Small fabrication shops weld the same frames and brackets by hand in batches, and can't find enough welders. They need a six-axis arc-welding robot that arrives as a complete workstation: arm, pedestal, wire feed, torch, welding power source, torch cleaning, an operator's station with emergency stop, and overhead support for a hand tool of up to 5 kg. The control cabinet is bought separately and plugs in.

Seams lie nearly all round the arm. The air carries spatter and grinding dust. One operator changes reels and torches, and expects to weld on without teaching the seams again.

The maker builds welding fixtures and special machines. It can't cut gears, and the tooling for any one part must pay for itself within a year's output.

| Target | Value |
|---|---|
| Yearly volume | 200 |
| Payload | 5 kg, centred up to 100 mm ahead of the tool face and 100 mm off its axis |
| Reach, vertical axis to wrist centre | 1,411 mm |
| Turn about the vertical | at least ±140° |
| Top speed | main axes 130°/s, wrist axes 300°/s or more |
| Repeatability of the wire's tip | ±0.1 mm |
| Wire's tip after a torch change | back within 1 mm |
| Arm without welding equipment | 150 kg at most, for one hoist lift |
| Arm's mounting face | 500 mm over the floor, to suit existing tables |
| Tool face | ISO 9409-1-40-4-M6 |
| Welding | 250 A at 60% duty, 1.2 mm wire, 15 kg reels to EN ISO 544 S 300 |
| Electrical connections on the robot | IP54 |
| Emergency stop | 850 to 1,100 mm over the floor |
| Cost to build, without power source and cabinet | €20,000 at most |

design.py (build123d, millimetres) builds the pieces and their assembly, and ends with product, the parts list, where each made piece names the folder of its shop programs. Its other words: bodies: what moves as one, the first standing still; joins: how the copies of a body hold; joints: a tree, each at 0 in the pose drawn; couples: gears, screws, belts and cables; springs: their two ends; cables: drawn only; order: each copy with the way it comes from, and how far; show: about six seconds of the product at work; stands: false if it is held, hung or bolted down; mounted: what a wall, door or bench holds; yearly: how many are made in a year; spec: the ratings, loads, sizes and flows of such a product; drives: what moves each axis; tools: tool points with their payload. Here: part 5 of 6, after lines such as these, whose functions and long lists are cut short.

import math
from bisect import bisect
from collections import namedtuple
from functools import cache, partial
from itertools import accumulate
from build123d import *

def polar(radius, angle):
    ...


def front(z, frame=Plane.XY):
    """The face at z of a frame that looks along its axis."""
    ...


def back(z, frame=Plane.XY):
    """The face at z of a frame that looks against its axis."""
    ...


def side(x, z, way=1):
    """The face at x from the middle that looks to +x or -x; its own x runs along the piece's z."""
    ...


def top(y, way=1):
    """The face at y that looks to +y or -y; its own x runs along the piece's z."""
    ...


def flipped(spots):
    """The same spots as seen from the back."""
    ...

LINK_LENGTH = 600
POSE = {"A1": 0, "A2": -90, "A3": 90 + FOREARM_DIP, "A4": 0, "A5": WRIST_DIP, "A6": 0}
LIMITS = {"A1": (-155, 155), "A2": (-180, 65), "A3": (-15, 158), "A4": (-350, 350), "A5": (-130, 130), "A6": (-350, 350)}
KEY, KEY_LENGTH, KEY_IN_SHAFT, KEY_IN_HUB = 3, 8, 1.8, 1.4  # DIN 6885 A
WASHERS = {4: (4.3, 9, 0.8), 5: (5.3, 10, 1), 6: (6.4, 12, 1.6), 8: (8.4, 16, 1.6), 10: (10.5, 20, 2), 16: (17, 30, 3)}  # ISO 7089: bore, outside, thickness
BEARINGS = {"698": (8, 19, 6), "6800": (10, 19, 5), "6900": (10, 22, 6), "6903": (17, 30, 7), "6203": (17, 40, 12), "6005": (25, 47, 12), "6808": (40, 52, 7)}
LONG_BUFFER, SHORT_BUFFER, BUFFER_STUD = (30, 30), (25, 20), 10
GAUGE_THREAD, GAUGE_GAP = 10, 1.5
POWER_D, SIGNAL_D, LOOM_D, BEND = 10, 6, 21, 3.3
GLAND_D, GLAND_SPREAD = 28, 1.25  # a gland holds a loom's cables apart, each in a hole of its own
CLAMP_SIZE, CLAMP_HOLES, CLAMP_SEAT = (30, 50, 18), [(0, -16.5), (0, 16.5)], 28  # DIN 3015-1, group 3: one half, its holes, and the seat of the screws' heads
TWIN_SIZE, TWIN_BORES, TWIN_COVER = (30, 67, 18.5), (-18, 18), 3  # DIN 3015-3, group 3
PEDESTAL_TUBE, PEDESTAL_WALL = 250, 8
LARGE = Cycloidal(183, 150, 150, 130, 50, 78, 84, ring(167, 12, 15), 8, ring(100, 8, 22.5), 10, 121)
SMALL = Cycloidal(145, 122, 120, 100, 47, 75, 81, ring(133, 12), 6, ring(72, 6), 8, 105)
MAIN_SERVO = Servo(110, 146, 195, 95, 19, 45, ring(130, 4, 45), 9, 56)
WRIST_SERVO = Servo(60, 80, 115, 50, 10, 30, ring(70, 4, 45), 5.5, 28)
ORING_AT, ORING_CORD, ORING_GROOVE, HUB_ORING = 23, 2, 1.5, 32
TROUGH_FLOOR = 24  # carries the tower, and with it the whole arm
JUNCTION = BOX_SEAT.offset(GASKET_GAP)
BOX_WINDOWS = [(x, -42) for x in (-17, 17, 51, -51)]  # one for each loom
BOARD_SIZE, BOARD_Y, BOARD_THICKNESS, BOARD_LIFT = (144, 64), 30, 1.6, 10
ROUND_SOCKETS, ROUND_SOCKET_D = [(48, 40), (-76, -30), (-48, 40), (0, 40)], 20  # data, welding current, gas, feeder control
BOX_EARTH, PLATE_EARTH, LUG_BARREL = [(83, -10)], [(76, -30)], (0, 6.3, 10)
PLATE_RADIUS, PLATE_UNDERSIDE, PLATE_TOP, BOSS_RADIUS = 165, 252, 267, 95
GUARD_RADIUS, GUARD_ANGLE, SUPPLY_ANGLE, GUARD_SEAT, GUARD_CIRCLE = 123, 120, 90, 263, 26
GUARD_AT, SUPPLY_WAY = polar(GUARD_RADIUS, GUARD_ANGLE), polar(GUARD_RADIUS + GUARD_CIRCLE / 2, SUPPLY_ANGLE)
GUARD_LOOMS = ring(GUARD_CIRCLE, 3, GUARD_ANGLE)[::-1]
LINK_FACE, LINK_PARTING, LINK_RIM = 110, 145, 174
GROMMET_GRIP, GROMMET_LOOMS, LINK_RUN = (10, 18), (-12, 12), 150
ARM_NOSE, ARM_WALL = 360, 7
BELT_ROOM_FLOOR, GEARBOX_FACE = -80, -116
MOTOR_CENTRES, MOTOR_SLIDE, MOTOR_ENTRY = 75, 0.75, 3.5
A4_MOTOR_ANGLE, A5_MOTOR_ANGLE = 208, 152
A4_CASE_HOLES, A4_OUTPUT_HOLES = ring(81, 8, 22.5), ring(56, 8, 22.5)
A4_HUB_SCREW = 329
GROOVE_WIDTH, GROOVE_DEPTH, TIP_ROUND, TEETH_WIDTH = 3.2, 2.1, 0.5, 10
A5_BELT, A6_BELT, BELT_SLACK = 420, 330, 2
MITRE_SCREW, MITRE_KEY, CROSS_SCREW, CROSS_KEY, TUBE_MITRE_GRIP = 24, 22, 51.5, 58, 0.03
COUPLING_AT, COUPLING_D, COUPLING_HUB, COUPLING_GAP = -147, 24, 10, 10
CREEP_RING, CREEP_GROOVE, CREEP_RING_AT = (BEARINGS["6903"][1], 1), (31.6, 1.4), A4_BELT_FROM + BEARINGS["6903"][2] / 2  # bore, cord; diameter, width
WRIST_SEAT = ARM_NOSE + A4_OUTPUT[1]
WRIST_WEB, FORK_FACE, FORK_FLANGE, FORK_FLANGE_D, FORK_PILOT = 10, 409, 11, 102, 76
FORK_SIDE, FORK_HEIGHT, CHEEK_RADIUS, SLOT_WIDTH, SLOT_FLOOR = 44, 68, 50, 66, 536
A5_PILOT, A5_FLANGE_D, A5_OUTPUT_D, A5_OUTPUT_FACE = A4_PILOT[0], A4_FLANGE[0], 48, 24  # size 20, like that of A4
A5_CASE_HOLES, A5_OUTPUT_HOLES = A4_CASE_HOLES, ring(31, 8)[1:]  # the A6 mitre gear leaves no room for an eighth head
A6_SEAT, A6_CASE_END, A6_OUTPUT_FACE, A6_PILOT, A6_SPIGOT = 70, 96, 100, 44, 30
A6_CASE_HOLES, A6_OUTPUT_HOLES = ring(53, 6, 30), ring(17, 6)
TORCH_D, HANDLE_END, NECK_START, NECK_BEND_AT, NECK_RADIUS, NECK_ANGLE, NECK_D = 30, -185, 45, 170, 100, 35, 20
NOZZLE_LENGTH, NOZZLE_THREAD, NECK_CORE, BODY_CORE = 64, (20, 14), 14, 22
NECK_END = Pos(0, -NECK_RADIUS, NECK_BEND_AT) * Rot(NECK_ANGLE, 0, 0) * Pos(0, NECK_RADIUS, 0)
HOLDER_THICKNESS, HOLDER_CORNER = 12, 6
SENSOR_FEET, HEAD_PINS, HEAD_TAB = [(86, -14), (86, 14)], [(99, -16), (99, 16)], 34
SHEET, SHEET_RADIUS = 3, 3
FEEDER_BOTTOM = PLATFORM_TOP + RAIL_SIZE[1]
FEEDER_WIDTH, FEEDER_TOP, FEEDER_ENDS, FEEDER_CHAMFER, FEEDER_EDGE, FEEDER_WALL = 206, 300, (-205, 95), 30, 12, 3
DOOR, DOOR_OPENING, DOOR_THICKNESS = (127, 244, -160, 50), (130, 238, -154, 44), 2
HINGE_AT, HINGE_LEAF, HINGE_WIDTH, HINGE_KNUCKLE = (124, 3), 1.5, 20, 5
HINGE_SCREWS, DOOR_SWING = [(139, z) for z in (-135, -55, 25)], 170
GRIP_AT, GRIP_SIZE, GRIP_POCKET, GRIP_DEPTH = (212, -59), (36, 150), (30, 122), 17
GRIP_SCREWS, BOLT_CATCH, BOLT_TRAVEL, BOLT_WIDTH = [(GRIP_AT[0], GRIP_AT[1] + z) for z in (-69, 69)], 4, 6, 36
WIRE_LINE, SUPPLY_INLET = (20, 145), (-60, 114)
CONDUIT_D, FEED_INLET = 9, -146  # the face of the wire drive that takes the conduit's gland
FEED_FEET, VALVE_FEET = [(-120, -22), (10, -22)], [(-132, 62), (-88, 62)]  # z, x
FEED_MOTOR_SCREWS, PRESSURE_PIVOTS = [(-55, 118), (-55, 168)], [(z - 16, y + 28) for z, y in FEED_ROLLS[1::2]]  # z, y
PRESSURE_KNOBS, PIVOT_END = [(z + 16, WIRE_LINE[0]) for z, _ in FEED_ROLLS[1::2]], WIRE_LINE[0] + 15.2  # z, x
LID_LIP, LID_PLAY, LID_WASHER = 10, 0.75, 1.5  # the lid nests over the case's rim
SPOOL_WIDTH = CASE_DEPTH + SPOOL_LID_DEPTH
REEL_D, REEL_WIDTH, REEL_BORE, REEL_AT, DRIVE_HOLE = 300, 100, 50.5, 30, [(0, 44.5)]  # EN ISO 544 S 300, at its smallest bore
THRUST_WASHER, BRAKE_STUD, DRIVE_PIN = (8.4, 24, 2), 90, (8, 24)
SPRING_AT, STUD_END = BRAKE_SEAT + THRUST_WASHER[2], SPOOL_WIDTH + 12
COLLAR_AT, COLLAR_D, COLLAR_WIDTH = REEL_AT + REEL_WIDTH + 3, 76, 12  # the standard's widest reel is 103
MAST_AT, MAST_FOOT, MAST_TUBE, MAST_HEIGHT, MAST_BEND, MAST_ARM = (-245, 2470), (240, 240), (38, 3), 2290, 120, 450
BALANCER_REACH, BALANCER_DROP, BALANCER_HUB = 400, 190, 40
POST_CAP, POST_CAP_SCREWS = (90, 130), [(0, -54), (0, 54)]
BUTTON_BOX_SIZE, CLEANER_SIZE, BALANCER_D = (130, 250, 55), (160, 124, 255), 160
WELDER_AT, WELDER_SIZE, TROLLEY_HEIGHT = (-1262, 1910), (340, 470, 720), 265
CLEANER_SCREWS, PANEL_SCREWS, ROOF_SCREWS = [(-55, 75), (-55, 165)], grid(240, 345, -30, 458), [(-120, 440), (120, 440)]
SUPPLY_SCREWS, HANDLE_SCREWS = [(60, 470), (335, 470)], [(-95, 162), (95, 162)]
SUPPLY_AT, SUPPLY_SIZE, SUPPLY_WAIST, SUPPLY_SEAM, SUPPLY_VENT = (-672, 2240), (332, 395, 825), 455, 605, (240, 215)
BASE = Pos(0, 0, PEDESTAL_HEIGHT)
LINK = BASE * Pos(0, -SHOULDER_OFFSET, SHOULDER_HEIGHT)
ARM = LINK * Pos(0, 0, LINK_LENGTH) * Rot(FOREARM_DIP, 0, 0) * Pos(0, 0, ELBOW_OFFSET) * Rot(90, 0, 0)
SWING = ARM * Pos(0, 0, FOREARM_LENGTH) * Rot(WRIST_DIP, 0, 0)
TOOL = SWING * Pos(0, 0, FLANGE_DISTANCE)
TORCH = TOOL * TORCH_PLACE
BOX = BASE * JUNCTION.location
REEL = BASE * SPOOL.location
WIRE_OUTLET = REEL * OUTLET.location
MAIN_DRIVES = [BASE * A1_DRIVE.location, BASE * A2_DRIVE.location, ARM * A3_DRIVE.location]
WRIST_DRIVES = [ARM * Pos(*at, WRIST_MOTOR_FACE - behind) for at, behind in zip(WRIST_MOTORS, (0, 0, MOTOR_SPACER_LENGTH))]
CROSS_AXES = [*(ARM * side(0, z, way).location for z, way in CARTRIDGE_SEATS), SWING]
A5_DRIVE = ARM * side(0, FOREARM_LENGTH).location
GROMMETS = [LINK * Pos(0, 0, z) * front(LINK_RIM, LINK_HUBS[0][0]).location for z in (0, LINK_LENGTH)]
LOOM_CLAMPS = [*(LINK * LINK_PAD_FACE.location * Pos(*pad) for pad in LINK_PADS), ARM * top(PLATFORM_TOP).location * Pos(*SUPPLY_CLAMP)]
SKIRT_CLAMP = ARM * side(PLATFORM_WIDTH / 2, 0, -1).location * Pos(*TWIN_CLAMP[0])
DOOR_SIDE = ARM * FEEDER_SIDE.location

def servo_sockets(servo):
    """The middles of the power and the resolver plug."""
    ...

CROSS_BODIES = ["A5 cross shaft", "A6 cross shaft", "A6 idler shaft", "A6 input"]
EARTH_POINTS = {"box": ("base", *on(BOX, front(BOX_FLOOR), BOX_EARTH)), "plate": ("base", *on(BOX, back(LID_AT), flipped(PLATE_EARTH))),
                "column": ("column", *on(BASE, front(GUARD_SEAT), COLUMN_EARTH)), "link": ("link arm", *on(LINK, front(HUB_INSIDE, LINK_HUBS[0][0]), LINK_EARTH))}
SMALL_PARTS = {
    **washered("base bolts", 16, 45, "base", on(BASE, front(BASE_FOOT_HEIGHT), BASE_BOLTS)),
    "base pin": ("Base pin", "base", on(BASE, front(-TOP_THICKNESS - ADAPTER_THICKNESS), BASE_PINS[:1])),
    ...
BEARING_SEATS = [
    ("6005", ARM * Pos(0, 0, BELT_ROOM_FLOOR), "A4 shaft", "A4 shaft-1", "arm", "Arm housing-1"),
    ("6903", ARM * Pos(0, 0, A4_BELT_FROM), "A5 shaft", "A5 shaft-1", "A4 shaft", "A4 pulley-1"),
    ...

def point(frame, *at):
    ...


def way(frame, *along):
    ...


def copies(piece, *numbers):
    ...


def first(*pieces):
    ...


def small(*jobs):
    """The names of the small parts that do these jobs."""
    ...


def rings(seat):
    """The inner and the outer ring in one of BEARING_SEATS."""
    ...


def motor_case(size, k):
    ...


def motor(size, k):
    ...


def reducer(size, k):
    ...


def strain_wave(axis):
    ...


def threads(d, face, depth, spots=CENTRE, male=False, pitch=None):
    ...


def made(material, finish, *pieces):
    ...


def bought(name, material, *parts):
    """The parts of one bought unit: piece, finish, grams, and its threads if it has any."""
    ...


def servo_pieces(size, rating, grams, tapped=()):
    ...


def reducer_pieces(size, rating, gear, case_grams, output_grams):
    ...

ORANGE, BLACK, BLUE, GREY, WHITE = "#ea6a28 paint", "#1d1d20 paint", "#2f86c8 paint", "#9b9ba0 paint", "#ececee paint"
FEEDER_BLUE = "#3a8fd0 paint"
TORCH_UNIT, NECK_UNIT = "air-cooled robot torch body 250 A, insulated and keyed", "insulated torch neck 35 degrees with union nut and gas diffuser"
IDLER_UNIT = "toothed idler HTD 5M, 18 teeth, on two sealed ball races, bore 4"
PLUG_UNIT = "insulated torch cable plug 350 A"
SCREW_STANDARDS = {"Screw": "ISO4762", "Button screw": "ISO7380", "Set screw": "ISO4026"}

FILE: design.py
SHAFT_END_THREAD = [threads(5, front(MAIN_SERVO.shaft_length), 19)]
SOCKET_THREAD = threads(ROUND_SOCKET_D, front(0), 14, male=True, pitch=1.5)
RING_GRAMS = {"698": (2, 5), "6800": (1.5, 3.5), "6900": (3, 7), "6903": (5, 13), "6203": (18, 47), "6005": (23, 57), "6808": (12, 21)}
PIECES = {
    **made("mild steel S235", BLACK, "Pedestal foot", "Pedestal tube", "Pedestal top", "Feeder platform", "Conduit bracket", "Feeder floor", "Spool bracket", "Connector plate",
           "Mast foot", "Mast", "Button post foot", "Button post", "Cleaner post foot", "Cleaner post", "Post cap"),
    **made("mild steel S235", "#c98058 paint", "Adapter plate"),
    **made("mild steel S235", "zinc steel", "Tension arm", "Bearing retainer"),
    **made("cast iron", BLACK, "Base"),
    **made("ductile iron", ORANGE, "Column"),
    **made("aluminium A356", BLACK, "Junction box"),
    **made("aluminium A356", ORANGE, "Link arm", "Arm housing", "Wrist fork", "Swing housing", "Motor hood", "Belt cover"),
    **made("aluminium 5052-H32", ORANGE, "Shoulder cap", "Elbow cap", "Belt hatch"),
    **made("aluminium 5052-H32", FEEDER_BLUE, "Feeder door"),
    **made("spring steel", "blackened steel", "Brake spring"),
    **made("aluminium 6061-T6", ORANGE, "Wrist body"),
    **made("aluminium 6061-T6", "black anodised aluminium", "Motor plate", "Motor spacer"),
    **made("aluminium 6061-T6", "aluminium", "A4 motor pulley", "A5 motor pulley", "A4 pulley", "A5 pulley", "Driving pulley", "Driven pulley", "Bearing cartridge", "Bearing spacer", "A6 housing", "Torch holder", "Torch clamp"),
    **made("steel C45", "steel", "A4 shaft", "A5 shaft", "A6 shaft", "Cross shaft", "Gear sleeve"),
    **made("steel C45", "zinc steel", "Tool flange", "Spool axle"),
    **made("PA6 V0", "#3a8fd0 plastic", "Feeder cover"),
    **made("ABS V0", "#1b1d24 plastic", "Spool case", "Spool lid"),
    **made("acetal (POM)", "black plastic", "Guard tube", "Spool hub", "Feeder rail"),
    **made("phenolic laminate", "#3a2420 plastic", "Insulating adapter"),
    **made("rubber NBR", "black rubber", "Wrist buffer"),
    **made("foam", "black rubber", "Box gasket", "Lid gasket"),  # closed-cell EPDM, self-adhesive on one side
    **made("FR4", "green plastic", "Resolver board"),
    **servo_pieces("Main", "1.5 kW 5 Nm, top speed 4500 rpm,", (4900, 1700, 750, 150), SHAFT_END_THREAD),
    **servo_pieces("Elbow", "0.6 kW 2 Nm, top speed 4500 rpm,", (3500, 1200, 650, 150), SHAFT_END_THREAD),
    **servo_pieces("Wrist", "0.2 kW 0.64 Nm, top speed 6500 rpm,", (850, 270, 220, 60)),
    **reducer_pieces("Main", "600 Nm, 1500 Nm peak", LARGE, 3300, 5500),
    **reducer_pieces("Elbow", "167 Nm, 412 Nm peak", SMALL, 1800, 2700),
    **bought("hollow strain wave reducer size 20, 80:1, with crossed roller bearing and seals", "alloy steel 42CrMo4", ("A4 circular spline", "steel", 470),
             ("A4 flexspline", "blackened steel", 560, threads(4, front(WRIST_SEAT), 10, A4_OUTPUT_HOLES)), ("A4 wave generator", "steel", 260, threads(4, side(17, A4_HUB_SCREW), 4.5))),
    **bought("flat strain wave reducer size 20, 80:1, with crossed roller bearing and input shaft", "alloy steel 42CrMo4", ("A5 circular spline", "steel", 315),
             ("A5 flexspline", "blackened steel", 220, threads(4, back(A5_OUTPUT_FACE), 9, A5_OUTPUT_HOLES)), ("A5 wave generator", "steel", 130)),
    **bought("flat strain wave reducer size 17, 50:1, with crossed roller bearing, seal and zero notch", "alloy steel 42CrMo4", ("A6 circular spline", "steel", 290),
             ("A6 flexspline", "blackened steel", 180, threads(3, front(A6_OUTPUT_FACE + 3), 9, A6_OUTPUT_HOLES) + threads(6, front(A6_OUTPUT_FACE + 3), 9)),
             ("A6 wave generator", "steel", 90, threads(3, side(11, CROSS_SCREW), 6))),
    **bought("zerol mitre gear module 1.5, 22 teeth, hardened and ground, bore 10 with keyway", "case-hardening steel 16MnCr5", ("Mitre gear", "blackened steel", 42, threads(4, side(10, MITRE_SCREW), 5))),
    **bought("zerol mitre gear module 1.5, 22 teeth, hardened and ground, bore 17", "case-hardening steel 16MnCr5", ("Tube mitre gear", "blackened steel", 68)),
    **bought("zerol mitre gear module 1.5, 22 teeth, hardened and ground, bore 8 with keyway", "case-hardening steel 16MnCr5", ("Journal mitre gear", "blackened steel", 45, threads(4, side(10, MITRE_SCREW), 6))),
    **bought("toothed belt HTD 280-5M-9", "rubber CR", ("Motor belt", "black rubber", 10)),
    **bought(f"toothed belt HTD {A5_BELT}-5M-9", "rubber CR", ("A5 belt", "black rubber", 15)),
    **bought(f"toothed belt HTD {A6_BELT}-5M-9", "rubber CR", ("A6 belt", "black rubber", 12)),
    **bought("jaw coupling hub size 12, bore 10 with keyway", "aluminium 6061-T6", ("Coupling hub", "aluminium", 13, threads(3, side(COUPLING_D / 2, COUPLING_HUB), 7))),
    **bought("jaw coupling spider size 12, 98 Shore A", "TPU", ("Coupling spider", "red plastic", 2)),
    **bought("radial shaft seal 35x52x7", "rubber FKM", ("Input seal", "black rubber", 16)),
    **bought("radial shaft seal 17x30x7", "rubber FKM", ("Wrist seal", "black rubber", 7)),
    **bought("radial shaft seal 10x18x4", "rubber FKM", ("Cross shaft seal", "black rubber", 1.5)),
    **bought("parallel key DIN 6885 A 3x3x8", "steel C45", ("Shaft key", "steel", 0.5)),
    **bought("parallel key DIN 6885 A 2x2x8", "steel C45", ("Journal key", "steel", 0.24)),
    **bought("shim ring 10x13.5, 0.1 to 0.3 thick", "spring steel", ("Mitre shim", "steel", 0.1)),
    **bought("shim ring 8x11, 0.1 to 0.5 thick", "spring steel", ("Journal shim", "steel", 0.1)),
    **bought("hardened shaft end washer 4.3x11x1.5", "steel C45", ("End washer", "blackened steel", 1)),
    "Retaining ring": {"bought": "flat-wire snap ring (circlip) for a 52 bore, 0.8 thick", "material": "spring steel", "finish": "blackened steel", "grams": 3, "flexible": True},
    **bought("blind plug 16", "TPE", ("Buffer plug", "black plastic", 1.5)),
    **bought("split clamping grommet 58 for a 3 mm wall, for 2 x 21", "rubber CR", ("Grommet", "black rubber", 48)),
    **bought("split multi-cable grommet 28, IP65, for 2 x 10 and 2 x 6", "rubber CR", ("Harness grommet", "black rubber", 6)),
    **bought("split cable entry grommet 28/21 with strain relief", "rubber CR", ("Supply grommet", "black rubber", 4.5)),
    **bought("split cable clamp sleeve 50, for 3 x 21", "rubber CR", ("Cable clamp", "black rubber", 13)),

    **bought("ribbed plug for tube 38x3", "TPE", ("Mast plug", "black plastic", 10)),
    **bought("knurled knob with blind thread M8", "bakelite", ("Lid knob", "black plastic", 14, threads(8, back(0), STUD_END - SPOOL_WIDTH - LID_WASHER))),
    **bought("knurled thumb screw M6x20", "free-cutting steel 11SMnPb30", ("Collar screw", "zinc steel", 13, threads(6, front(0), 20, male=True))),
    **bought("large washer ISO 7093 8.4x24x2", "mild steel S235", ("Thrust washer", "zinc steel", 6)),
    **bought("continuous hinge 40x210", "aluminium 5052-H32", ("Door hinge", FEEDER_BLUE, 20), ("Door hinge leaf", FEEDER_BLUE, 17)),
    **bought("recessed pull with spring-loaded slam latch", "PA6-GF30", ("Door pull", "black plastic", 20), ("Door bolt", "black plastic", 3)),
    **bought("rubber washer 8.4x30x1.5", "rubber CR", ("Lid washer", "black rubber", 1)),
    **bought("snap catch 36x90", "acetal (POM)", ("Lid catch", "black plastic", 17)),
    **bought("screw plug M12 with seal", "bolt steel 23MnB4", ("Grease plug", "zinc steel", 11, threads(12, front(0), 8, male=True))),
    **bought("screw plug M6 with bonded FKM seal", "bolt steel 23MnB4", ("Output plug", "zinc steel", 2.5, threads(6, front(0), 6, male=True))),
    **bought("polyurethane stop buffer 25x20, 90 Shore A, with stud M8", "TPU", ("Short buffer", "black rubber", 20, threads(8, front(0), BUFFER_STUD, male=True))),
    **bought("polyurethane stop buffer 30x30, 90 Shore A, with stud M8", "TPU", ("Long buffer", "black rubber", 36, threads(8, front(0), BUFFER_STUD, male=True))),
    **bought("mastering gauge cartridge M8, short", "stainless steel 303", ("Zero gauge", "steel", 16, threads(8, front(0), GAUGE_THREAD, male=True))),
    **bought("mastering gauge cartridge M8, long", "stainless steel 303", ("Long zero gauge", "steel", 33, threads(8, front(0), GAUGE_THREAD, male=True))),
    **bought("hexagon spacer M3x10, male and female", "brass C360", ("Board spacer", "brass", 2, threads(3, front(0), 6, male=True) + threads(3, front(BOARD_LIFT), 7))),
    **bought("heavy-duty connector size 16 B, 32 poles and earth, 500 V 16 A, keyed, IP65 with flange gasket", "aluminium A380", ("Motor connector", GREY, 160)),
    **bought("round data socket, 6 poles, keyed, IP65 with panel gasket", "brass C360", ("Data socket", "chrome", 60, SOCKET_THREAD)),
    **bought("insulated panel socket for welding current, 400 A, with panel gasket", "brass C360", ("Welding socket", "black plastic", 80, SOCKET_THREAD)),
    **bought("bulkhead quick coupling for shielding gas, with panel gasket", "brass C360", ("Gas socket", "brass", 60, SOCKET_THREAD)),
    **bought("round control socket, 8 poles, keyed, IP65 with panel gasket", "brass C360", ("Control socket", "chrome", 60, SOCKET_THREAD)),
    **bought("hose nipple M12 with seal, for 8 mm hose", "brass C360", ("Drain nipple", "brass", 22, threads(12, front(0), 10, male=True))),
    **bought("wall union M12 with cap, for 8 mm hose", "brass C360", ("Drain union", "brass", 30, threads(12, front(0), PEDESTAL_WALL, male=True))),
    **bought("drawn-cup needle bearing HK1014-2RS 10x14x14, greased for life", "bearing steel 100Cr6", ("Steady bearing", "steel", 5)),  # cup and needles are drawn as one
    **bought("spacer sleeve 5.3x8x8", "free-cutting steel 11SMnPb30", ("Spacer sleeve", "zinc steel", 1.8)),
    **bought("spacer ring 6.4x12x2", "free-cutting steel 11SMnPb30", ("Box gasket stop", "zinc steel", 1.3)),
    **bought("spacer ring 5.3x8x2", "free-cutting steel 11SMnPb30", ("Lid gasket stop", "zinc steel", 0.4)),
    **bought("insulating terminal boot for 20, 40 long", "silicone", ("Terminal boot", "black rubber", 7)),
    **bought(IDLER_UNIT, "aluminium 6061-T6", ("Tension roller", "aluminium", 14)), **bought(IDLER_UNIT, "bearing steel 100Cr6", ("Tension roller hub", "steel", 2)),
    **bought("hose clamp half DIN 3015-1, group 3, 20.5", "PP", ("Loom clamp half", "black plastic", 12)),
    **bought("twin hose clamp half DIN 3015-3, group 3, 20.5", "PP", ("Twin clamp half", "black plastic", 16)),
    **bought("cover plate DIN 3015-3, group 3", "steel DC01", ("Twin clamp cover", "blackened steel", 42)),
    **bought("collet gland M16x1.5 for a 9 mm wire conduit", "brass C360", ("Conduit gland", "chrome", 48, threads(16, front(0), 10, male=True, pitch=1.5))),
    **bought("end ferrule for a 9 mm wire conduit, crimped on", "brass C360", ("Conduit ferrule", "brass", 4)),
    **bought("friction washer 20x48x2", "phenolic laminate", ("Drag washer", "#3a2420 plastic", 4)),
    **bought("ring lug M5 for 4 mm2, angled, tinned", "copper", ("Earth lug", "zinc steel", 1.3)),
    **bought("serrated lock washer DIN 6798 A 5.3", "steel C45", ("Lock washer", "zinc steel", 0.3)),
    **bought("anti-kink grommet sleeve 9/12", "rubber CR", ("Conduit grommet", "black rubber", 22)),
    **bought("lock nut M20x1.5", "brass C360", ("Socket nut", "chrome", 9, threads(ROUND_SOCKET_D, front(4), 4, pitch=1.5))),
    **bought("collision sensor with bellows and 24 V break contact", "aluminium 6061-T6", ("Collision sensor", "#6f9fd0 paint", 380),
             ("Collision sensor head", "#26303c paint", 290, threads(6, side(-HOLDER_THICKNESS / 2, 0), 11, SENSOR_FEET))),
    **bought(TORCH_UNIT, "brass C360", ("Torch body", "brass", 300, threads(24, front(NECK_START + 14), 14, male=True, pitch=1.5))),
    **bought(TORCH_UNIT, "PA6-GF30 V0", ("Torch handle", "black plastic", 220), ("Torch sleeve", "#c9cbd0 plastic", 36)),
    **bought(NECK_UNIT, "brass C360", ("Torch neck", "brass", 230, threads(NECK_CORE, front(NOZZLE_THREAD[1], Plane(NECK_END)), NOZZLE_THREAD[1], male=True, pitch=1) + threads(6, front(34, Plane(NECK_END)), 10))),
    **bought(NECK_UNIT, "PPS-GF40", ("Neck jacket", "#efeab8 plastic", 44), ("Neck nut", "#efeab8 plastic", 20, threads(24, back(NECK_START + 0.5), 16, pitch=1.5))),
    **bought("nozzle insulator M14x1 to M20x1, glass laminate", "phenolic laminate",
             ("Nozzle insulator", "#efeab8 plastic", 4, threads(NECK_CORE, back(0), NOZZLE_THREAD[1], pitch=1) + threads(NOZZLE_THREAD[0], front(NOZZLE_THREAD[1]), 11, male=True, pitch=1))),
    **bought("contact tip M6x36 for 1.2 mm wire", "copper", ("Contact tip", "copper", 14, threads(6, front(34), 8, male=True))),
    **bought("gas nozzle 16/24", "copper", ("Gas nozzle", "#efeab8 paint", 90, threads(NOZZLE_THREAD[0], back(3), 13, pitch=1))),
    **bought(PLUG_UNIT, "brass C360", ("Torch plug", "brass", 220, threads(30, front(90), 14, male=True, pitch=1.5))), **bought(PLUG_UNIT, "PA6-GF30 V0", ("Plug grip", "black plastic", 40)),
    **bought("four-roll wire drive with insulating foot and gearmotor 24 V 65 W", "aluminium A380",
             ("Feed frame", "aluminium", 900, threads(6, top(FEEDER_BOTTOM + SHEET, -1), 8, flipped(FEED_FEET)) + threads(30, front(90), 16, [WIRE_LINE], pitch=1.5)
              + threads(16, back(FEED_INLET), 12, flipped([WIRE_LINE]), pitch=1.5) + threads(5, side(PIVOT_END, 0), 12, flipped(PRESSURE_PIVOTS)) + threads(8, top(WIRE_LINE[1] + 78), 8, PRESSURE_KNOBS)),
             ("Feed motor", BLACK, 1500, threads(4, side(0, 0), 11, flipped(FEED_MOTOR_SCREWS))), ("Feed roll", "steel", 100), ("Pressure arm", "aluminium", 45),
             ("Pressure knob", "black plastic", 25, threads(8, front(28), 15, male=True))),
    **bought("gas solenoid valve 24 V 5 W", "brass C360", ("Gas valve", "brass", 220, threads(6, top(FEEDER_BOTTOM + SHEET, -1), 12, flipped(VALVE_FEET)))),
    **bought("reel S 300 with 15 kg of 1.2 mm welding wire", "mild steel S235", ("Wire reel", "copper", 15700)),
    **bought("set collar 50x76x12", "aluminium 6061-T6", ("Spool collar", "aluminium", 82, threads(6, side(COLLAR_D / 2, COLLAR_WIDTH / 2), 13))),
    **bought("spring balancer 3 to 5 kg with tube collar", "aluminium A380", ("Balancer housing", "#eeea78 paint", 1500, threads(10, front(BALANCER_D / 2 + 28), 28)),
             ("Balancer drum", "#33262e paint", 1600, threads(12, Plane.XZ.offset(BALANCER_HUB), 22)),
             ("Balancer hanger", "zinc steel", 180, threads(10, front(BALANCER_D / 2 + 28), 20, male=True) + threads(6, front(BALANCER_DROP + MAST_TUBE[0] / 2 + 8), 8))),
    **bought("button box with two-channel emergency stop, start and hold, 24 V", "aluminium A380", ("Button box", "#86848a paint", 1300, threads(8, back(0), 14, POST_CAP_SCREWS))),
    **bought("torch cleaner with reamer, sprayer and 1.6 mm wire shear, 24 V, 6 bar", "aluminium A380",
             ("Cleaner housing", BLUE, 8000, threads(8, back(0), 14, POST_CAP_SCREWS) + threads(6, Plane.XZ.offset(CLEANER_SIZE[1] / 2), 14, CLEANER_SCREWS)), ("Cleaner works", "aluminium", 6000)),
    **bought("pulsed MIG/MAG power source 350 A on its trolley", "steel DC01", ("Power source trolley", BLACK, 16000),
             ("Power source case", "#3f7fb5 paint", 36000, threads(6, front(WELDER_SIZE[2] - 70), 14, ROOF_SCREWS) + threads(6, Plane.XZ.offset(-20), 14, PANEL_SCREWS)), ("Power source panel", WHITE, 2000)),
    **bought("three-phase supply transformer 5 kVA in its case", "steel DC01", ("Transformer case", BLUE, 42000, threads(5, Plane.YZ.offset(SUPPLY_SIZE[0] / 2 - 3), 12, SUPPLY_SCREWS)),
             ("Transformer top", WHITE, 8000, threads(6, front(SUPPLY_SIZE[2]), 14, HANDLE_SCREWS)), ("Transformer handle", BLACK, 200)),
    "Main O-ring": {"bought": f"ORING {LARGE.pilot - 3}x{ORING_CORD}"},
    "Elbow O-ring": {"bought": f"ORING {SMALL.pilot - 3}x{ORING_CORD}"},
    "Base pin": {"bought": "ISO2338 10x40"},
    **bought("diamond-head dowel pin 10 x 40, shank s6, hardened and ground as ISO 8734", "bearing steel 100Cr6", ("Diamond pin", "steel", 22)),
    **bought("diamond-head dowel pin 5 x 20, shank s6, head g6, hardened and ground as ISO 8734", "bearing steel 100Cr6", ("Holder diamond pin", "steel", 2.7)),
    **bought("diamond-head dowel pin 5 x 16, shank s6, head g6, hardened and ground as ISO 8734", "bearing steel 100Cr6", ("Motor plate diamond pin", "steel", 2.1)),
    **bought("diamond-head dowel pin 3 x 8, shank s6, head g6, hardened and ground as ISO 8734", "bearing steel 100Cr6", ("Output diamond pin", "steel", 0.4)),
    "Sensor pin": {"bought": "ISO2338 4x12"},
    "Holder pin": {"bought": "ISO2338 5x20"},
    "Flange pin": {"bought": "ISO2338 6x14"},
    "Output pin": {"bought": "ISO2338 3x8"},
    "Motor plate pin": {"bought": "ISO2338 5x16"},
    "Drive pin": {"bought": "ISO2338 8x24"},
    "Brake stud": {"bought": f"ROD M8x{BRAKE_STUD}"},
    "Brake nut": {"bought": "ISO7040 M8"},
    "Hub O-ring": {"bought": f"ORING {HUB_ORING}x{ORING_CORD}"},
    "Pulley O-ring": {"bought": f"ORING {CREEP_RING[0]}x{CREEP_RING[1]}"},
    **{f"Washer M{d}": {"bought": f"ISO7089 M{d}"} for d in WASHERS},
    **{f"Nut M{d}": {"bought": f"ISO4032 M{d}"} for d in (3, 4, 5, 6, 8)},
    **{piece: entry for name, (bore, outside, width) in BEARINGS.items() for piece, entry in bought(
        f"ball bearing {name}-2RS {bore}x{outside}x{width}", "bearing steel 100Cr6", *((f"Bearing {name} {which}", "steel", grams) for which, grams in zip(("inner", "outer"), RING_GRAMS[name]))).items()},
    **{piece: {"bought": f"{SCREW_STANDARDS[kind]} {size}"} for piece, *_ in SMALL_PARTS.values() for kind, size in [piece.rsplit(" ", 1)] if kind in SCREW_STANDARDS},
}

WIRE_DRIVE = [*first("Feed frame", "Feed motor"), *copies("Feed roll", 1, 2, 3, 4), *copies("Pressure arm", 1, 2), *copies("Pressure knob", 1, 2)]
BODIES = {
    "base": first("Pedestal foot", "Base", "Main reducer output"),
    "column": [*first("Column", "Guard tube", "Cable clamp", "Motor hood", "Spool bracket", "Spool case", "Spool lid", "Spool axle", "Brake spring", "Conduit grommet", "Conduit ferrule", "Supply grommet"),
               *motor_case("Main", 1), *motor_case("Main", 2), *copies("Main reducer case", 1, 2), *copies("Main O-ring", 1, 2), *copies("Input seal", 1, 2)],
    "link arm": [*first("Link arm", "Shoulder cap", "Elbow cap", "Elbow reducer output"), "Main reducer output-2", *copies("Grommet", 1, 2)],
    "arm": [*first("Arm housing", "Elbow reducer case", "Elbow O-ring", "Motor plate", "Motor spacer", "A4 circular spline", "Feeder platform", "Conduit bracket", "Belt hatch", "Feeder floor", "Feeder cover", "Door hinge", "Gas valve", "Torch plug", "Plug grip"),
            "Input seal-3", *motor_case("Elbow", 1), *(part for k in (1, 2, 3) for part in motor_case("Wrist", k)), *copies("Motor belt", 1, 2), *copies("Feeder rail", 1, 2), *WIRE_DRIVE],
    "wrist": [*first("Wrist body", "Wrist fork", "A4 flexspline", "Wrist seal", "Bearing spacer", "Bearing retainer", "Wrist buffer", "A5 circular spline", "A5 belt", "A6 belt"), *copies("Bearing cartridge", 1, 2, 3), *copies("Belt cover", 1, 2)],
    "swing": first("Swing housing", "A5 flexspline", "A6 housing", "A6 circular spline"),
    "flange": first("Tool flange", "A6 flexspline", "Insulating adapter", "Collision sensor", "Collision sensor head", "Torch holder", "Torch clamp", "Torch handle", "Torch body", "Torch sleeve",
                    "Torch neck", "Neck jacket", "Neck nut", "Nozzle insulator", "Contact tip", "Gas nozzle"),
    "A1 rotor": ["Main motor rotor-1", "Main reducer input gear-1"],
    "A2 rotor": ["Main motor rotor-2", "Main reducer input gear-2"],
    "A3 rotor": ["Elbow motor rotor-1", "Elbow reducer input gear-1"],
    "A4 rotor": ["Wrist motor rotor-1", "A4 motor pulley-1"],
    "A4 shaft": first("A4 shaft", "A4 pulley", "A4 wave generator"),
    "A5 rotor": ["Wrist motor rotor-2", "A5 motor pulley-1"],
    "A5 shaft": first("A5 shaft", "A5 pulley", "Tube mitre gear", "Steady bearing"),
    "A5 cross shaft": ["Cross shaft-1", "Mitre gear-1", "Driving pulley-1"],
    "A5 input": ["A5 wave generator-1", "Driven pulley-1"],
    "A6 shaft": ["A6 shaft-1", "Journal mitre gear-1", "Gear sleeve-1", "Coupling hub-1", "Coupling spider-1", "Coupling hub-2", "Wrist motor rotor-3"],
    "A6 cross shaft": ["Cross shaft-2", "Mitre gear-2", "Driving pulley-2"],
    "A6 idler shaft": ["Cross shaft-3", "Mitre gear-3", "Driven pulley-2"],
    "A6 input": ["Cross shaft-4", "Mitre gear-4", "A6 wave generator-1"],
    "A5 tension roller": [],
    "A6 tension roller": [],
    "reel": first("Spool hub", "Wire reel", "Spool collar"),
    "feeder door": first("Feeder door", "Door hinge leaf", "Door pull"),
    "door bolt": ["Door bolt-1"],
}
# Welds are MAG fillet welds. Screws on the moving links and all set screws go in with thread locker; those that enter a grease room or the junction box, and the flanges round a grease room, with sealant.
JOINS = [*([*first(a, b), "weld"] for a, b in (("Pedestal foot", "Pedestal tube"), ("Pedestal tube", "Pedestal top"), ("Mast foot", "Mast"), ("Button post foot", "Button post"),
                                               ("Button post", "Post cap"), ("Cleaner post foot", "Cleaner post"))),
         ["Cleaner post-1", "Post cap-2", "weld"],
         *([a, b, "press"] for a, b in (("Input seal-1", "Column-1"), ("Input seal-2", "Column-1"), ("Input seal-3", "Arm housing-1"), ("Wrist seal-1", "Wrist body-1"), ("Steady bearing-1", "A5 shaft-1"), ("Cable clamp-1", "Guard tube-1"),
                                        ("Base pin-1", "Pedestal top-1"), ("Diamond pin-1", "Pedestal top-1"), ("Flange pin-1", "Tool flange-1"), ("Conduit grommet-1", "Spool case-1"), ("Mast plug-1", "Mast-1"),
                                        ("Tube mitre gear-1", "A5 shaft-1"), *zip(copies("Harness grommet", 1, 2, 3, 4), 4 * ["Junction box-1"]), ("Supply grommet-1", "Column-1"), ("Buffer plug-1", "Wrist buffer-1"), ("Drive pin-1", "Spool hub-1"),
                                        ("Motor plate pin-1", "Arm housing-1"), ("Motor plate diamond pin-1", "Arm housing-1"), ("Output pin-1", "A6 flexspline-1"), ("Output diamond pin-1", "A6 flexspline-1"),
                                        ("Terminal boot-1", "Welding socket-1"), ("Sensor pin-1", "Insulating adapter-1"), *zip(copies("Holder pin", 1, 2) + copies("Holder diamond pin", 1, 2), 4 * ["Torch holder-1"]))),
         ["Torch clamp-1", "Torch sleeve-1", "clamp"], ["Lid catch-1", "Spool lid-1", "snap"], ["Retaining ring-1", "Swing housing-1", "snap"]]
for job, (_, body, _) in SMALL_PARTS.items():
    BODIES[body] += small(job)
# One ring of each bearing is pressed: the inner, but on the swing housing the outer, which turns. The long shafts are located at the wrist and float at the rear.
for seat, (kind, _, shaft_body, shaft, housing_body, housing) in enumerate(BEARING_SEATS):
    inner, outer = rings(seat)
    BODIES[shaft_body].append(inner)
    BODIES[housing_body].append(outer)
    JOINS.append([outer, housing, "press"] if kind == "6808" else [inner, shaft, "press"])

UP, DOWN, LEFT, RIGHT, REAR, FORE = [0, 0, 1], [0, 0, -1], [1, 0, 0], [-1, 0, 0], [0, 1, 0], [0, -1, 0]  # left and right as the robot faces
AHEAD, BEHIND, ABOVE, OUTWARD = way(ARM, 0, 0, 1), way(ARM, 0, 0, -1), way(ARM, 0, 1, 0), way(SWING, 0, 0, 1)


def hinge(name, carrier, body, at, axis):
    limits = {"range": [end - POSE[name] for end in LIMITS[name]]} if name in LIMITS else {}
    return {"name": name, "type": "hinge", "on": carrier, "moves": body, "at": at, "axis": axis, **limits}


JOINTS = [hinge("A1", "base", "column", point(BASE, 0, 0, PLATE_UNDERSIDE - 20), UP),
          hinge("A2", "column", "link arm", point(LINK, 0, 0, 0), LEFT),
          hinge("A3", "link arm", "arm", point(LINK, 0, 0, LINK_LENGTH), LEFT),
          hinge("A4", "arm", "wrist", point(ARM, 0, 0, ARM_NOSE), AHEAD),
          hinge("A5", "wrist", "swing", point(SWING, 0, 0, 0), LEFT),
          hinge("A6", "swing", "flange", point(TOOL, 0, 0, 0), OUTWARD),
          *(hinge(body, carrier, body, point(frame, 0, 0, z), axis) for body, carrier, frame, z, axis in (
              ("A1 rotor", "column", MAIN_DRIVES[0], 0, UP), ("A2 rotor", "column", MAIN_DRIVES[1], 0, LEFT), ("A3 rotor", "arm", MAIN_DRIVES[2], 0, LEFT),
              ("A4 shaft", "arm", ARM, BELT_ROOM_FLOOR, AHEAD), ("A4 rotor", "arm", WRIST_DRIVES[0], 0, AHEAD),
              ("A5 input", "wrist", A5_DRIVE, FORK_SIDE, LEFT), ("A5 cross shaft", "wrist", CROSS_AXES[0], FORK_SIDE, LEFT), ("A5 shaft", "wrist", ARM, FORK_FACE + 9, AHEAD), ("A5 rotor", "arm", WRIST_DRIVES[1], 0, AHEAD),
              ("A6 input", "swing", SWING, FORK_SIDE, OUTWARD), ("A6 idler shaft", "swing", CROSS_AXES[2], FORK_SIDE, RIGHT), ("A6 cross shaft", "wrist", CROSS_AXES[1], FORK_SIDE, RIGHT),
              ("A6 shaft", "wrist", ARM, SLOT_FLOOR - 3, AHEAD),
              *((roller, "wrist", SMALL_PARTS[roller][2][0], TEETH_WIDTH / 2, axis) for roller, axis in (("A5 tension roller", LEFT), ("A6 tension roller", RIGHT))))),
          {**hinge("feeder door", "arm", "feeder door", point(DOOR_SIDE, HINGE_AT[0], GRIP_AT[1], HINGE_AT[1]), BEHIND), "range": [0, DOOR_SWING], "after": {"door bolt": BOLT_TRAVEL},
           "holds_by": first("Door bolt", "Feeder cover")},
          {"name": "door bolt", "type": "slide", "on": "feeder door", "moves": "door bolt", "at": point(DOOR_SIDE, DOOR_OPENING[1] - 8, GRIP_AT[1], -6), "axis": way(ARM, 0, -1, 0), "range": [0, BOLT_TRAVEL],
           "holds_by": first("Door bolt", "Door pull")},
          {**hinge("reel", "column", "reel", point(REEL, 0, 0, REEL_AT), LEFT), "holds_by": first("Drag washer", "Spool hub")}]
# Each wrist train follows its own axis only; the motors of A5 and A6 also turn once with each turn of A4, and that of A6 with A5
COUPLES = [{"follows": "A1 rotor", "drive": "A1", "ratio": -LARGE.ratio, "between": ["Main reducer input gear-1", "Main reducer output-1"], "unit": True},
           {"follows": "A2 rotor", "drive": "A2", "ratio": LARGE.ratio, "between": ["Main reducer input gear-2", "Main reducer output-2"], "unit": True},
           {"follows": "A3 rotor", "drive": "A3", "ratio": -SMALL.ratio, "between": ["Elbow reducer input gear-1", "Elbow reducer output-1"], "unit": True},
           {"follows": "A4 shaft", "drive": "A4", "ratio": -80, "between": ["A4 wave generator-1", "A4 flexspline-1"], "unit": True},
           {"follows": "A4 rotor", "drive": "A4 shaft", "between": ["A4 motor pulley-1", "A4 pulley-1"], "belt": "Motor belt-1"},
           {"follows": "A5 input", "drive": "A5", "ratio": -80, "between": ["A5 wave generator-1", "A5 flexspline-1"], "unit": True},
           {"follows": "A5 cross shaft", "drive": "A5 input", "between": ["Driving pulley-1", "Driven pulley-1"], "belt": "A5 belt-1"},
           {"follows": "A5 shaft", "drive": "A5 cross shaft", "ratio": 1, "between": ["Tube mitre gear-1", "Mitre gear-1"]},
           {"follows": "A5 rotor", "drive": "A5 shaft", "between": ["A5 motor pulley-1", "A5 pulley-1"], "belt": "Motor belt-2"},
           {"follows": "A6 input", "drive": "A6", "ratio": -50, "between": ["A6 wave generator-1", "A6 flexspline-1"], "unit": True},
           {"follows": "A6 idler shaft", "drive": "A6 input", "ratio": -1, "between": ["Mitre gear-3", "Mitre gear-4"]},
           {"follows": "A6 cross shaft", "drive": "A6 idler shaft", "between": ["Driving pulley-2", "Driven pulley-2"], "belt": "A6 belt-1"},
           {"follows": "A6 shaft", "drive": "A6 cross shaft", "ratio": 1, "between": ["Journal mitre gear-1", "Mitre gear-2"]},
           *({"follows": f"A{k + 4} tension roller", "drive": f"A{k + 4} cross shaft", "between": [f"Tension roller-{k}", f"Driving pulley-{k}"], "belt": f"A{k + 4} belt-1"} for k in (1, 2))]
# Ratings: the motor's torque times ratio and efficiency (0.85 cycloidal, 0.7 strain wave), or the reducer's own rating where that is lower.
# Rated torque holds to the motors' 3000 rpm. Top speeds are for moves between seams, at less torque: 3110 rpm on A1 and A2, 3990 on A3, 4570 on A4, 5180 on A5 and 6130 on A6 with its coupling.
DRIVES = [{"joint": joint, "by": [f"{size} motor stator-{k}", f"{size} motor rotor-{k}"], "rated": rated, "peak": peak, "speed": speed, "brake": True, **({"with": also} if also else {})}
          for joint, size, k, rated, peak, speed, also in (("A1", "Main", 1, 510, 1400, 154, None), ("A2", "Main", 2, 510, 1400, 154, None), ("A3", "Elbow", 1, 165, 410, 228, None),
                                                           ("A4", "Wrist", 1, 34, 74, 343, None), ("A5", "Wrist", 2, 24, 51, 384, "A4"), ("A6", "Wrist", 3, 11, 23, 721, "A4"))]


def put(names, source, travel=80):
    return {"put": [names] if isinstance(names, str) else names, "from": source, "travel": travel}


def fit(job, travel=None):
    """Puts in the small parts of a job along their own axis."""
    piece, _, places = SMALL_PARTS[job]
    length = int(piece.rsplit("x", 1)[1]) if "crew M" in piece else 20
    return put(small(job), way(places[0], 0, 0, 1), travel or length + 20)


def fit_each(job, travel):
    return [put(name, way(place, 0, 0, 1), travel) for name, place in zip(small(job), SMALL_PARTS[job][2])]


def by_way(names, *moves):
    """Comes in by straight moves of (direction, length), listed from its place outward."""
    return {"put": names, "path": [[round(v * length, 4) for v in direction] for direction, length in moves]}


def lay_key(job, source):
    """Brings a key along its shaft and lays it in its seat."""
    return by_way(small(job), (way(SMALL_PARTS[job][2][0], 0, 0, 1), KEY), (source, 80))


def bolt(job, travel=None):
    return fit(f"{job} washers", travel), fit(job, travel)


def pinned(job):
    return fit(f"{job} pin"), fit(f"{job} diamond pin")


def earth(job, travel=None):
    return [fit(f"{job} earth {part}", travel) for part in ("washer", "lug", "fastener")]


def clamp(job, source, *fasteners):
    return [*(put(small(f"{job} {which} halves"), source) for which in ("lower", "upper")), *(fit(f"{job} {part}") for part in fasteners)]


def tensioner(axis):
    """The idler goes into the slack belt near its middle, is pushed out with 20 N, and only then clamped."""
    idler, place = {**fit(f"{axis} tension hub"), "put": small(f"{axis} tension hub", f"{axis} tension roller")}, SMALL_PARTS[f"{axis} tension arm"][2][0]
    return [{"group": f"{axis} tensioner", "steps": [start(small(f"{axis} tension arm")), fit(f"{axis} tension washer"), idler, fit(f"{axis} tension axle")]},
            by_way([f"@{axis} tensioner"], (way(place, 0, -1, 0), 6), (way(place, 0, 0, 1), 40)), fit(f"{axis} tension clamp")]


def group(name, steps, source, travel):
    return [{"group": name, "steps": steps}, put(f"@{name}", source, travel)]


def start(names):
    return {"put": [names] if isinstance(names, str) else names}


def cross_shaft_group(k, housing):
    """A cross shaft with its mitre gear, two bearings and a seal in their housing."""
    body, out, inward = CROSS_BODIES[k], way(CROSS_AXES[k], 0, 0, 1), way(CROSS_AXES[k], 0, 0, -1)
    return group(body, [start(f"Cross shaft-{k + 1}"), fit(f"{body} key 1"), put(f"Mitre gear-{k + 1}", inward), fit(f"{body} mitre"), fit(f"{body} shim"), put(rings(5 + 2 * k), out), put(housing, out),
                        put(small(f"{body} seal"), out), put(rings(6 + 2 * k), out), lay_key(f"{body} key 2", out)], out, 90)


def geared_motor(axis, size, k, source, travel):
    """A main motor takes its input gear and draw screw on the bench; with its brake released, the pinion finds the reducer's teeth."""
    return group(f"{axis} motor", [start(motor(size, k)), put(f"{size} reducer input gear-{k}", [-v for v in source]), fit(f"{axis} draw screw")], source, travel)


def belted_motor(k, angle):
    """The A4 or A5 motor enters its slack belt near the middle, and slides out into mesh."""
    name = f"A{k + 3} motor"
    return [{"group": name, "steps": [start(motor("Wrist", k)), put(f"{name} pulley-1", AHEAD), fit(f"{name} pulley")]},
            by_way([f"@{name}"], (way(ARM, *polar(-1, angle), 0), MOTOR_ENTRY), (BEHIND, 80)), *bolt(name, 180)]


ORDER = [
    start("Pedestal foot-1"), put("Pedestal tube-1", UP), put("Pedestal top-1", UP), fit("drain outlet"), fit("base pin", 60), fit("diamond pin", 60), put("Adapter plate-1", UP),
    *group("first axis", [start("Column-1"), put("Input seal-1", DOWN), put("Guard tube-1", UP, 300), fit("guard tube"), *earth("column"), put("Main O-ring-1", DOWN), put(reducer("Main", 1), DOWN, 120), fit("A1 case"),
                          fit("A1 hub seal"), put("Base-1", DOWN, 150), *bolt("A1 output", 230), *geared_motor("A1", "Main", 1, UP, 300), fit("A1 motor", 240), fit("A1 drain", 210), fit("A1 fill")], UP, 100),
    *bolt("base bolts"), *fit_each("A1 buffers", 30), fit("A1 gauge"),
    put("Box gasket-1", REAR), fit("box gasket stops"), put("Junction box-1", REAR), fit("junction box", 150), *earth("box", 150), put(copies("Harness grommet", 1, 2, 3, 4), REAR, 150), fit("board spacers", 150), put("Resolver board-1", REAR, 150), fit("board", 150),
    put("Lid gasket-1", REAR), fit("lid gasket stops"),
    *group("connectors", [start("Connector plate-1"), put(first("Motor connector", "Data socket", "Welding socket", "Gas socket", "Control socket"), REAR), fit("motor connector"), fit("motor connector nuts"),
                          put(copies("Socket nut", 1, 2, 3, 4), FORE), fit("terminal boot"), fit("plate earth stud"), *earth("plate")], REAR, 60),
    fit("connector plate"),
    put("Input seal-2", RIGHT), put("Main O-ring-2", RIGHT), put(reducer("Main", 2), RIGHT, 160), fit("A2 case"), *fit_each("A2 buffers", 30), fit("A2 gauge", 100), fit("A2 fill", 110),
    *geared_motor("A2", "Main", 2, LEFT, 200), fit("A2 motor", 220), fit("A2 hub seal"), put("Link arm-1", RIGHT), *bolt("A2 output", 90), fit("A2 drain", 70), *earth("link", 70),
    put(small("A3 hub seal"), LEFT),
    *group("elbow", [start("Arm housing-1"), put("Input seal-3", RIGHT), put("Elbow O-ring-1", RIGHT), put(reducer("Elbow", 1), RIGHT, 120), fit("A3 case"), *fit_each("A3 buffers", 30), fit("A3 gauge", 100), fit("A3 fill"),
                     *geared_motor("A3", "Elbow", 1, LEFT, 160), fit("A3 motor", 200)], LEFT, 100),
    *bolt("A3 output", 90), fit("A3 drain", 70),
    *group("A4 drive", [start("A4 shaft-1"), fit("A4 shaft key 2"), put(strain_wave("A4"), AHEAD), fit("A4 hub")], AHEAD, 480), fit("A4 case"), put(rings(0), BEHIND),
    put("Wrist body-1", AHEAD), fit("A4 output"), put("Wrist seal-1", AHEAD), put("Bearing spacer-1", AHEAD),
    *group("middle shaft", [start("A5 shaft-1"), put("Steady bearing-1", AHEAD, 170), put(rings(3), AHEAD), put("Tube mitre gear-1", AHEAD)], AHEAD, 560),
    *group("inner shaft", [start("A6 shaft-1"), fit("A6 shaft key 2"), put("Journal mitre gear-1", AHEAD), fit("A6 mitre"), put("Gear sleeve-1", AHEAD)], AHEAD, 620),
    put("Wrist fork-1", AHEAD, 150), fit("fork"), fit("fork plug"), fit("A6 shaft shim", 160), put(rings(13), AHEAD, 160), *bolt("A6 shaft end", 160),
    put("Bearing retainer-1", AHEAD, 160), put("Wrist buffer-1", AHEAD, 160), fit("wrist buffer sleeves", 160), fit("wrist buffer", 160), fit("wrist buffer plug", 160),
    *group("swing housing", [start("Swing housing-1"), put(rings(4), RIGHT), fit("swing ring")], AHEAD, 100), fit("swing fill"),
    put(strain_wave("A5"), LEFT), fit("A5 case"), fit("A5 output", 90),
    *(step for k in range(3) for step in (*cross_shaft_group(k, f"Bearing cartridge-{k + 1}"), fit(f"cartridge {k + 1}"))),
    *cross_shaft_group(3, "A6 housing-1"), put(strain_wave("A6"), OUTWARD), fit("A6 case"), fit("A6 input hub", 50), fit("A6 plug"), fit("A6 drain"), *pinned("A6"),
    *group("tool flange", [start("Tool flange-1"), fit("flange pin")], OUTWARD, 80), fit("tool flange"),
    put("Driving pulley-1", LEFT), fit("A5 cross shaft hub"), put("A5 belt-1", LEFT), put("Driven pulley-1", LEFT), fit("A5 input hub"), *tensioner("A5"), put("Belt cover-1", LEFT), fit("belt cover 1"),
    put("Driving pulley-2", RIGHT), fit("A6 cross shaft hub"), put("A6 belt-1", RIGHT), put("Driven pulley-2", RIGHT), fit("A6 idler shaft hub"), *tensioner("A6"), put("Belt cover-2", RIGHT), fit("belt cover 2"),
    lay_key("A4 shaft key 1", BEHIND), put("A4 pulley-1", BEHIND), fit("A4 pulley", 50), fit("belt room plug"), fit("A4 pulley ring", 80), put(rings(1), BEHIND), put("Motor belt-1", BEHIND),
    lay_key("A5 shaft key 1", BEHIND), put("A5 pulley-1", BEHIND), fit("A5 pulley", 50), put(rings(2), BEHIND), put("Motor belt-2", BEHIND), *pinned("motor plate"), put("Motor plate-1", BEHIND), fit("motor plate"),
    *belted_motor(1, A4_MOTOR_ANGLE), *belted_motor(2, A5_MOTOR_ANGLE), put("Belt hatch-1", RIGHT, 10), fit("belt hatch"),
    fit("A6 shaft key 1", 10), put("Coupling hub-1", BEHIND, 140), fit("coupling hub 1"), put("Coupling spider-1", BEHIND, 140), put("Motor spacer-1", BEHIND, 140),
    *group("A6 motor", [start(motor("Wrist", 3)), put("Coupling hub-2", AHEAD), fit("coupling hub 2")], BEHIND, 120), *bolt("A6 motor", 180),
    put(first("Shoulder cap", "Elbow cap"), RIGHT), fit("caps"), put(copies("Grommet", 1, 2), RIGHT), *clamp("link clamp", RIGHT, "screws"),
    put(first("Cable clamp", "Supply grommet"), UP), put("Motor hood-1", UP, 260), fit("hood"),
    *group("platform", [start("Feeder platform-1"), put(copies("Feeder rail", 1, 2), ABOVE), fit("rails"), put("Conduit bracket-1", LEFT), fit("conduit bracket"), fit("conduit bracket nuts"),
                        *clamp("platform clamp", ABOVE, "screws", "nuts"), *clamp("skirt clamp", RIGHT, "cover", "screw", "nut")], ABOVE, 80), fit("platform"),
    {"group": "wire drive", "steps": [start(WIRE_DRIVE), fit("feed motor"), *bolt("pressure arms"), fit("conduit gland")]},
    *group("feeder", [start("Feeder floor-1"), put("@wire drive", ABOVE), put("Gas valve-1", ABOVE), fit("wire drive")], ABOVE, 60), fit("feeder floor"),
    put("Feeder cover-1", ABOVE, 220), fit("feeder cover right"), put(first("Torch plug", "Plug grip"), AHEAD),
    {"group": "feeder door", "steps": [start("Feeder door-1"), put(first("Door hinge", "Door hinge leaf"), LEFT), put(first("Door pull", "Door bolt"), RIGHT), fit("feeder door"), fit("feeder door nuts")]},
    by_way(["@feeder door"], (way(ARM, 0, -1, 0), BOLT_CATCH + 0.5), (LEFT, 60)), fit("feeder cover left"),
    put("Spool bracket-1", UP), fit("spool bracket"), put("Spool case-1", LEFT), *bolt("spool case", 150), put("Conduit grommet-1", way(WIRE_OUTLET, 0, 0, 1)), put("Conduit ferrule-1", way(WIRE_OUTLET, 0, 0, -1), 30),
    fit("lid catch"), fit("lid catch screws"), fit("lid catch nuts"),
    put("Spool axle-1", LEFT, 150), fit("spool axle"), fit("brake stud", 60),
    fit("drag washer", 190), put("Spool hub-1", LEFT, 190), fit("drive pin", 160), fit("thrust washer", 90), put("Brake spring-1", LEFT, 90), fit("brake washer", 70), fit("brake nut", 70),
    put("Wire reel-1", LEFT, 170), put("Spool collar-1", LEFT), fit("spool collar"), put("Spool lid-1", LEFT), fit("spool lid washer"), fit("spool lid"),
    put("Insulating adapter-1", OUTWARD), *bolt("adapter"), fit("sensor pin"), put(first("Collision sensor", "Collision sensor head"), OUTWARD, 80), fit("sensor"),
    *group("torch holder", [start("Torch holder-1"), *pinned("sensor head"), *pinned("clamp")], LEFT, 80), put("Torch clamp-1", RIGHT), fit("holder"),
    put(first("Torch handle", "Torch body", "Torch sleeve"), way(TORCH, 0, 0, -1), 85), fit("clamp"),
    put(first("Torch neck", "Neck jacket", "Neck nut"), way(TORCH, 0, 0, 1)), *(put(part, way(TORCH * NECK_END, 0, 0, 1)) for part in first("Nozzle insulator", "Contact tip", "Gas nozzle")),
    put(first("Mast foot", "Button post foot", "Cleaner post foot"), UP), put(first("Mast", "Button post", "Cleaner post"), UP), put(copies("Post cap", 1, 2), UP),
    put(first("Balancer housing", "Balancer drum", "Balancer hanger"), FORE), fit("balancer"), fit("balancer hub"), put("Mast plug-1", FORE),
    put("Button box-1", UP), fit("button box"), put(first("Cleaner housing", "Cleaner works"), UP, 160), fit("cleaner"), fit("cleaner works", 70),
    put(first("Power source trolley", "Power source case", "Power source panel"), UP), fit("power source roof"), fit("power source panel"),
    put(first("Transformer case", "Transformer top", "Transformer handle"), UP), fit("transformer top"), fit("transformer handle", 70),
]


def route(body, frame, *stations):
    """Stations of (place, heading) in a frame, as a cable's points."""
    return [[body, point(frame, *at), way(frame, *heading)] for at, heading in stations]


def corners(frame, *places):
    return [Vector(point(frame, *at)) for at in places]


def laid(body, radius, points):
    """Stations along straight runs from point to point, with a bend of a radius at each corner."""
    runs = [(b - a).normalized() for a, b in zip(points, points[1:])]
    stations = [(points[0], runs[0])]
    for corner, before, after in zip(points[1:], runs, runs[1:]):
        turn, inward = math.radians(before.get_angle(after)), (after - before * before.dot(after)).normalized()
        centre, steps = corner + (inward - before * math.tan(turn / 2)) * radius, math.ceil(turn / math.radians(BEND_STEP))
        for cos, sin in (polar(1, math.degrees(turn) * k / steps) for k in range(steps + 1)):
            stations.append((centre + (before * sin - inward * cos) * radius, before * cos + inward * sin))
    return route(body, Pos(), *stations, (points[-1], runs[-1]))


def loom_span(body, before, points, after):
    """A loom between two ways that hold it: it bends as it leaves the one, runs from point to point, and bends into the other."""
    ends = []
    for (_, at, heading), hand, target in ((before[-1], 1, points[0]), (after[0], -1, points[-1])):
        at, heading = Vector(at), Vector(heading) * hand
        ahead, aside = (target - at).dot(heading), (target - at).cross(heading).length
        ends.append([at, at + heading * LOOM_BEND * aside / (ahead + math.sqrt(ahead ** 2 + aside ** 2 - 2 * LOOM_BEND * aside))])
    return before + laid(body, LOOM_BEND, ends[0] + points + ends[1][::-1])[2:-2] + after

def strand(trunk, place, begin, end):
    """The way of a cable that lies at a place in its loom's section. The section's x points along begin at first, and twists evenly to point along end."""
    headings, across = [Vector(heading) for *_, heading in trunk], [Vector(begin)]
    for before, heading in zip(headings, headings[1:]):
        across.append(across[-1] - (heading + before) * (across[-1].dot(heading) / (1 + heading.dot(before))))
    run = [0, *accumulate(math.dist(a[1], b[1]) for a, b in zip(trunk, trunk[1:]))]
    twist = across[-1].get_signed_angle(Vector(end), -headings[-1])
    places = [Vector(place).rotate(Axis.Z, twist * length / run[-1]) for length in run]
    return [[body, point(Pos(*at), *(x * spot.X + x.cross(Vector(heading)) * spot.Y)), heading] for (body, at, heading), x, spot in zip(trunk, across, places)]


def cable(d, finish, *ways):
    return {"d": d, "finish": finish, "through": [station for part in ways for station in part]}


def led_on(way_so_far, d, onward):
    """A cable runs straight out of its sleeve, as far as its first bend needs, and on from corner to corner."""
    body, at, heading = way_so_far[-1]
    reach, *points = onward
    return way_so_far + laid(body, BEND * d, [Vector(at), Vector(at) + Vector(heading) * reach, *points])[1:]


def plug(frame, servo, which, reach):
    """The last run to a motor's power (0) or resolver (1) plug; on a main motor the sign of reach is the side that it comes from."""
    x, y, z = servo_sockets(servo)[which]
    return corners(frame, (x, y, z - reach), (x, y, z)) if servo is WRIST_SERVO else corners(frame, *((math.copysign(22, reach) + out, y, z) for out in (reach, 0)))


def at_lug(job, heading=-1):
    return route(*EARTH_POINTS[job], (LUG_BARREL, (0, 0, heading)))


def through_box(k, d, place, terminal, *heights):
    """From its terminal in the junction box to its own hole in the gland of loom k; the heights are those of the terminal and of the two corners."""
    hole = tuple(Vector(BOX_WINDOWS[k]) + Vector(place) * GLAND_SPREAD)[:2]
    return laid("base", BEND * d, corners(BOX, *((*spot, z) for spot, z in zip((terminal, terminal, hole, hole), (*heights, 0)))))


def rolling_loop(k):
    """A loom's way in the base: down from its window into its lane, along the floor, up through a U that rolls at half of A1's angle, back under the column, and up through its plate."""
    (lane, bend, turning), (x, y, z), outlet = LANES[k], JUNCTION.from_local_coords(BOX_WINDOWS[k]), Vector(LOOM_OUTLETS[k])
    pivot = Vector(x - turning * ENTRY_BEND, math.sqrt((lane + ENTRY_BEND) ** 2 - (x - turning * ENTRY_BEND) ** 2))
    sweep_up = math.degrees(math.acos((lane ** 2 + outlet.length ** 2 - RISE_LENGTH ** 2) / (2 * lane * outlet.length)))
    rise_from, crown = math.degrees(math.atan2(outlet.Y, outlet.X)) + turning * sweep_up, LOOP_FLOOR + 2 * LOOP_SIZE[1]
    entry = TangentArc((x, pivot.Y), pivot.normalized() * lane, tangent=FORE)
    floor = [Line((x, y), entry @ 0), entry, TangentArc(entry @ 1, polar(lane, bend), tangent=entry % 1)]
    under_outlet = TangentArc(polar(lane, rise_from), outlet, tangent=polar(turning, rise_from - 90))

    def lower_run(n, t):
        down = min((sum(part.length for part in floor[:n]) + t * floor[n].length) / ENTRY_SLOPE, 1)
        return floor[n] @ t + Vector(0, 0, LOOP_FLOOR + (z - LOOP_FLOOR) * math.cos(math.pi / 2 * down) ** 2)

    def u_turn(t):
        up, out = polar(1, 180 * t)
        return Vector(*polar(lane, bend + turning * math.degrees(out * LOOP_SIZE[0] / lane)), LOOP_FLOOR + (1 - up) * LOOP_SIZE[1])

    def upper_run(t):
        return Vector(*polar(lane, bend + t * (rise_from - bend)), crown)

    def rise(t):
        up, out = polar(1, 90 * t)
        return under_outlet @ out + Vector(0, 0, GUARD_SEAT - up * (GUARD_SEAT - crown))

    curves = [*(("base", partial(lower_run, n), count) for n, count in enumerate((1, 4, 8))), ("base", u_turn, 10), ("column", upper_run, 4), ("column", rise, 5)]
    return [*(station for body, curve, count in curves
              for station in route(body, BASE, *((curve(n / count), curve((n + 0.02) / count) - curve(max(n - 0.02, 0) / count)) for n in range(count)))),
            *route("column", BASE, ((*LOOM_OUTLETS[k], GUARD_SEAT), UP))]


def on_axis(hub, k, *heights):
    """Points on the line on which the arm's loom k passes a cap's grommet."""
    return corners(GROMMETS[hub], *((GROMMET_LOOMS[k], 0, height) for height in heights))


def through_clamp(body, frame, size=CLAMP_SIZE, bore=0, heading=1):
    return route(body, frame, *(((end * heading * size[0] / 2, bore, size[2]), (heading, 0, 0)) for end in (-1, 1)))


# The looms roll in the base's trough in lanes side by side: the motors' one way round the tower, the welding loom the other way
BEND_STEP, LOOM_BEND, HUB_BEND = 31, BEND * LOOM_D, 33.5
LANES = [(92, 246, 1), (114, 245, 1), (136, 232, 1), (136, -45, -1)]  # radius, the angle at which the U begins, the way round
LOOP_FLOOR, LOOP_SIZE, ENTRY_BEND, ENTRY_SLOPE, RISE_LENGTH = TROUGH_FLOOR + LOOM_D / 2 + 0.5, (88, 77), 84, 185, 77
LOOM_OUTLETS = [*((GUARD_AT[0] + x, GUARD_AT[1] + y) for x, y in GUARD_LOOMS), SUPPLY_WAY]
IN_BASE = [rolling_loop(k) for k in range(4)]
# The two looms of the arm dip under the link arm's lowest position, and twist on the axes of A2 and A3
TO_SHOULDER = [loom_span("column", IN_BASE[k + 1], corners(BASE, *through), laid("link arm", 0, on_axis(0, k, *GROMMET_GRIP[::-1])))
               for k, through in enumerate((((-258, 112, 294), (-262, -10, 385)), ((-284, 140, 286), (-264, -70, 280))))]
IN_LINK = [laid("link arm", HUB_BEND, on_axis(0, k, GROMMET_GRIP[0], LINK_RUN - LINK_RIM) + on_axis(1, k, LINK_RUN - LINK_RIM, GROMMET_GRIP[0])) for k in range(2)]
FROM_ELBOW = [loom_span("arm", laid("link arm", 0, on_axis(1, k, *GROMMET_GRIP)), corners(ARM, over), through_clamp("arm", SKIRT_CLAMP, TWIN_SIZE, TWIN_BORES[k], -1))
              for k, over in enumerate(((-258, 0, -180), (-256, 28, -162)))]
# The welding loom runs up behind the link arm. Its free loops, 870 at the shoulder and 770 at the elbow, follow the whole of A2 and A3 on bends of 68 or more
UP_THE_LINK = [*IN_BASE[3], *laid("column", LOOM_BEND, corners(BASE, (*SUPPLY_WAY, GUARD_SEAT), *((*spot, GUARD_SEAT + LOOM_BEND) for spot in (SUPPLY_WAY, (-95, 290), (-222, 225))), (-215, 60, 345)))[2:],
               *route("column", BASE, ((-210, -78, 402), (0, -1, 1.1))), *through_clamp("link arm", LOOM_CLAMPS[0]), *through_clamp("link arm", LOOM_CLAMPS[1])]
WELDING_LOOM = loom_span("arm", UP_THE_LINK + route("arm", ARM, ((-202, -10, -92), (0, 1, -0.3))), corners(ARM, (-200, 150, -150), (-232, 140, -345)), through_clamp("arm", LOOM_CLAMPS[2]))
WELDING_LOOM += route("arm", ARM, ((*SUPPLY_INLET, FEEDER_ENDS[0] + 12), (0, 0.6, 1)))
# Braided sleeves, greased in the base and spatter-proof on the arm, take the wear.
SLEEVES = [cable(LOOM_D, "black rubber", loom) for loom in (IN_BASE[0][1:], *(loom[1:] for loom in TO_SHOULDER), *FROM_ELBOW, WELDING_LOOM[1:])]
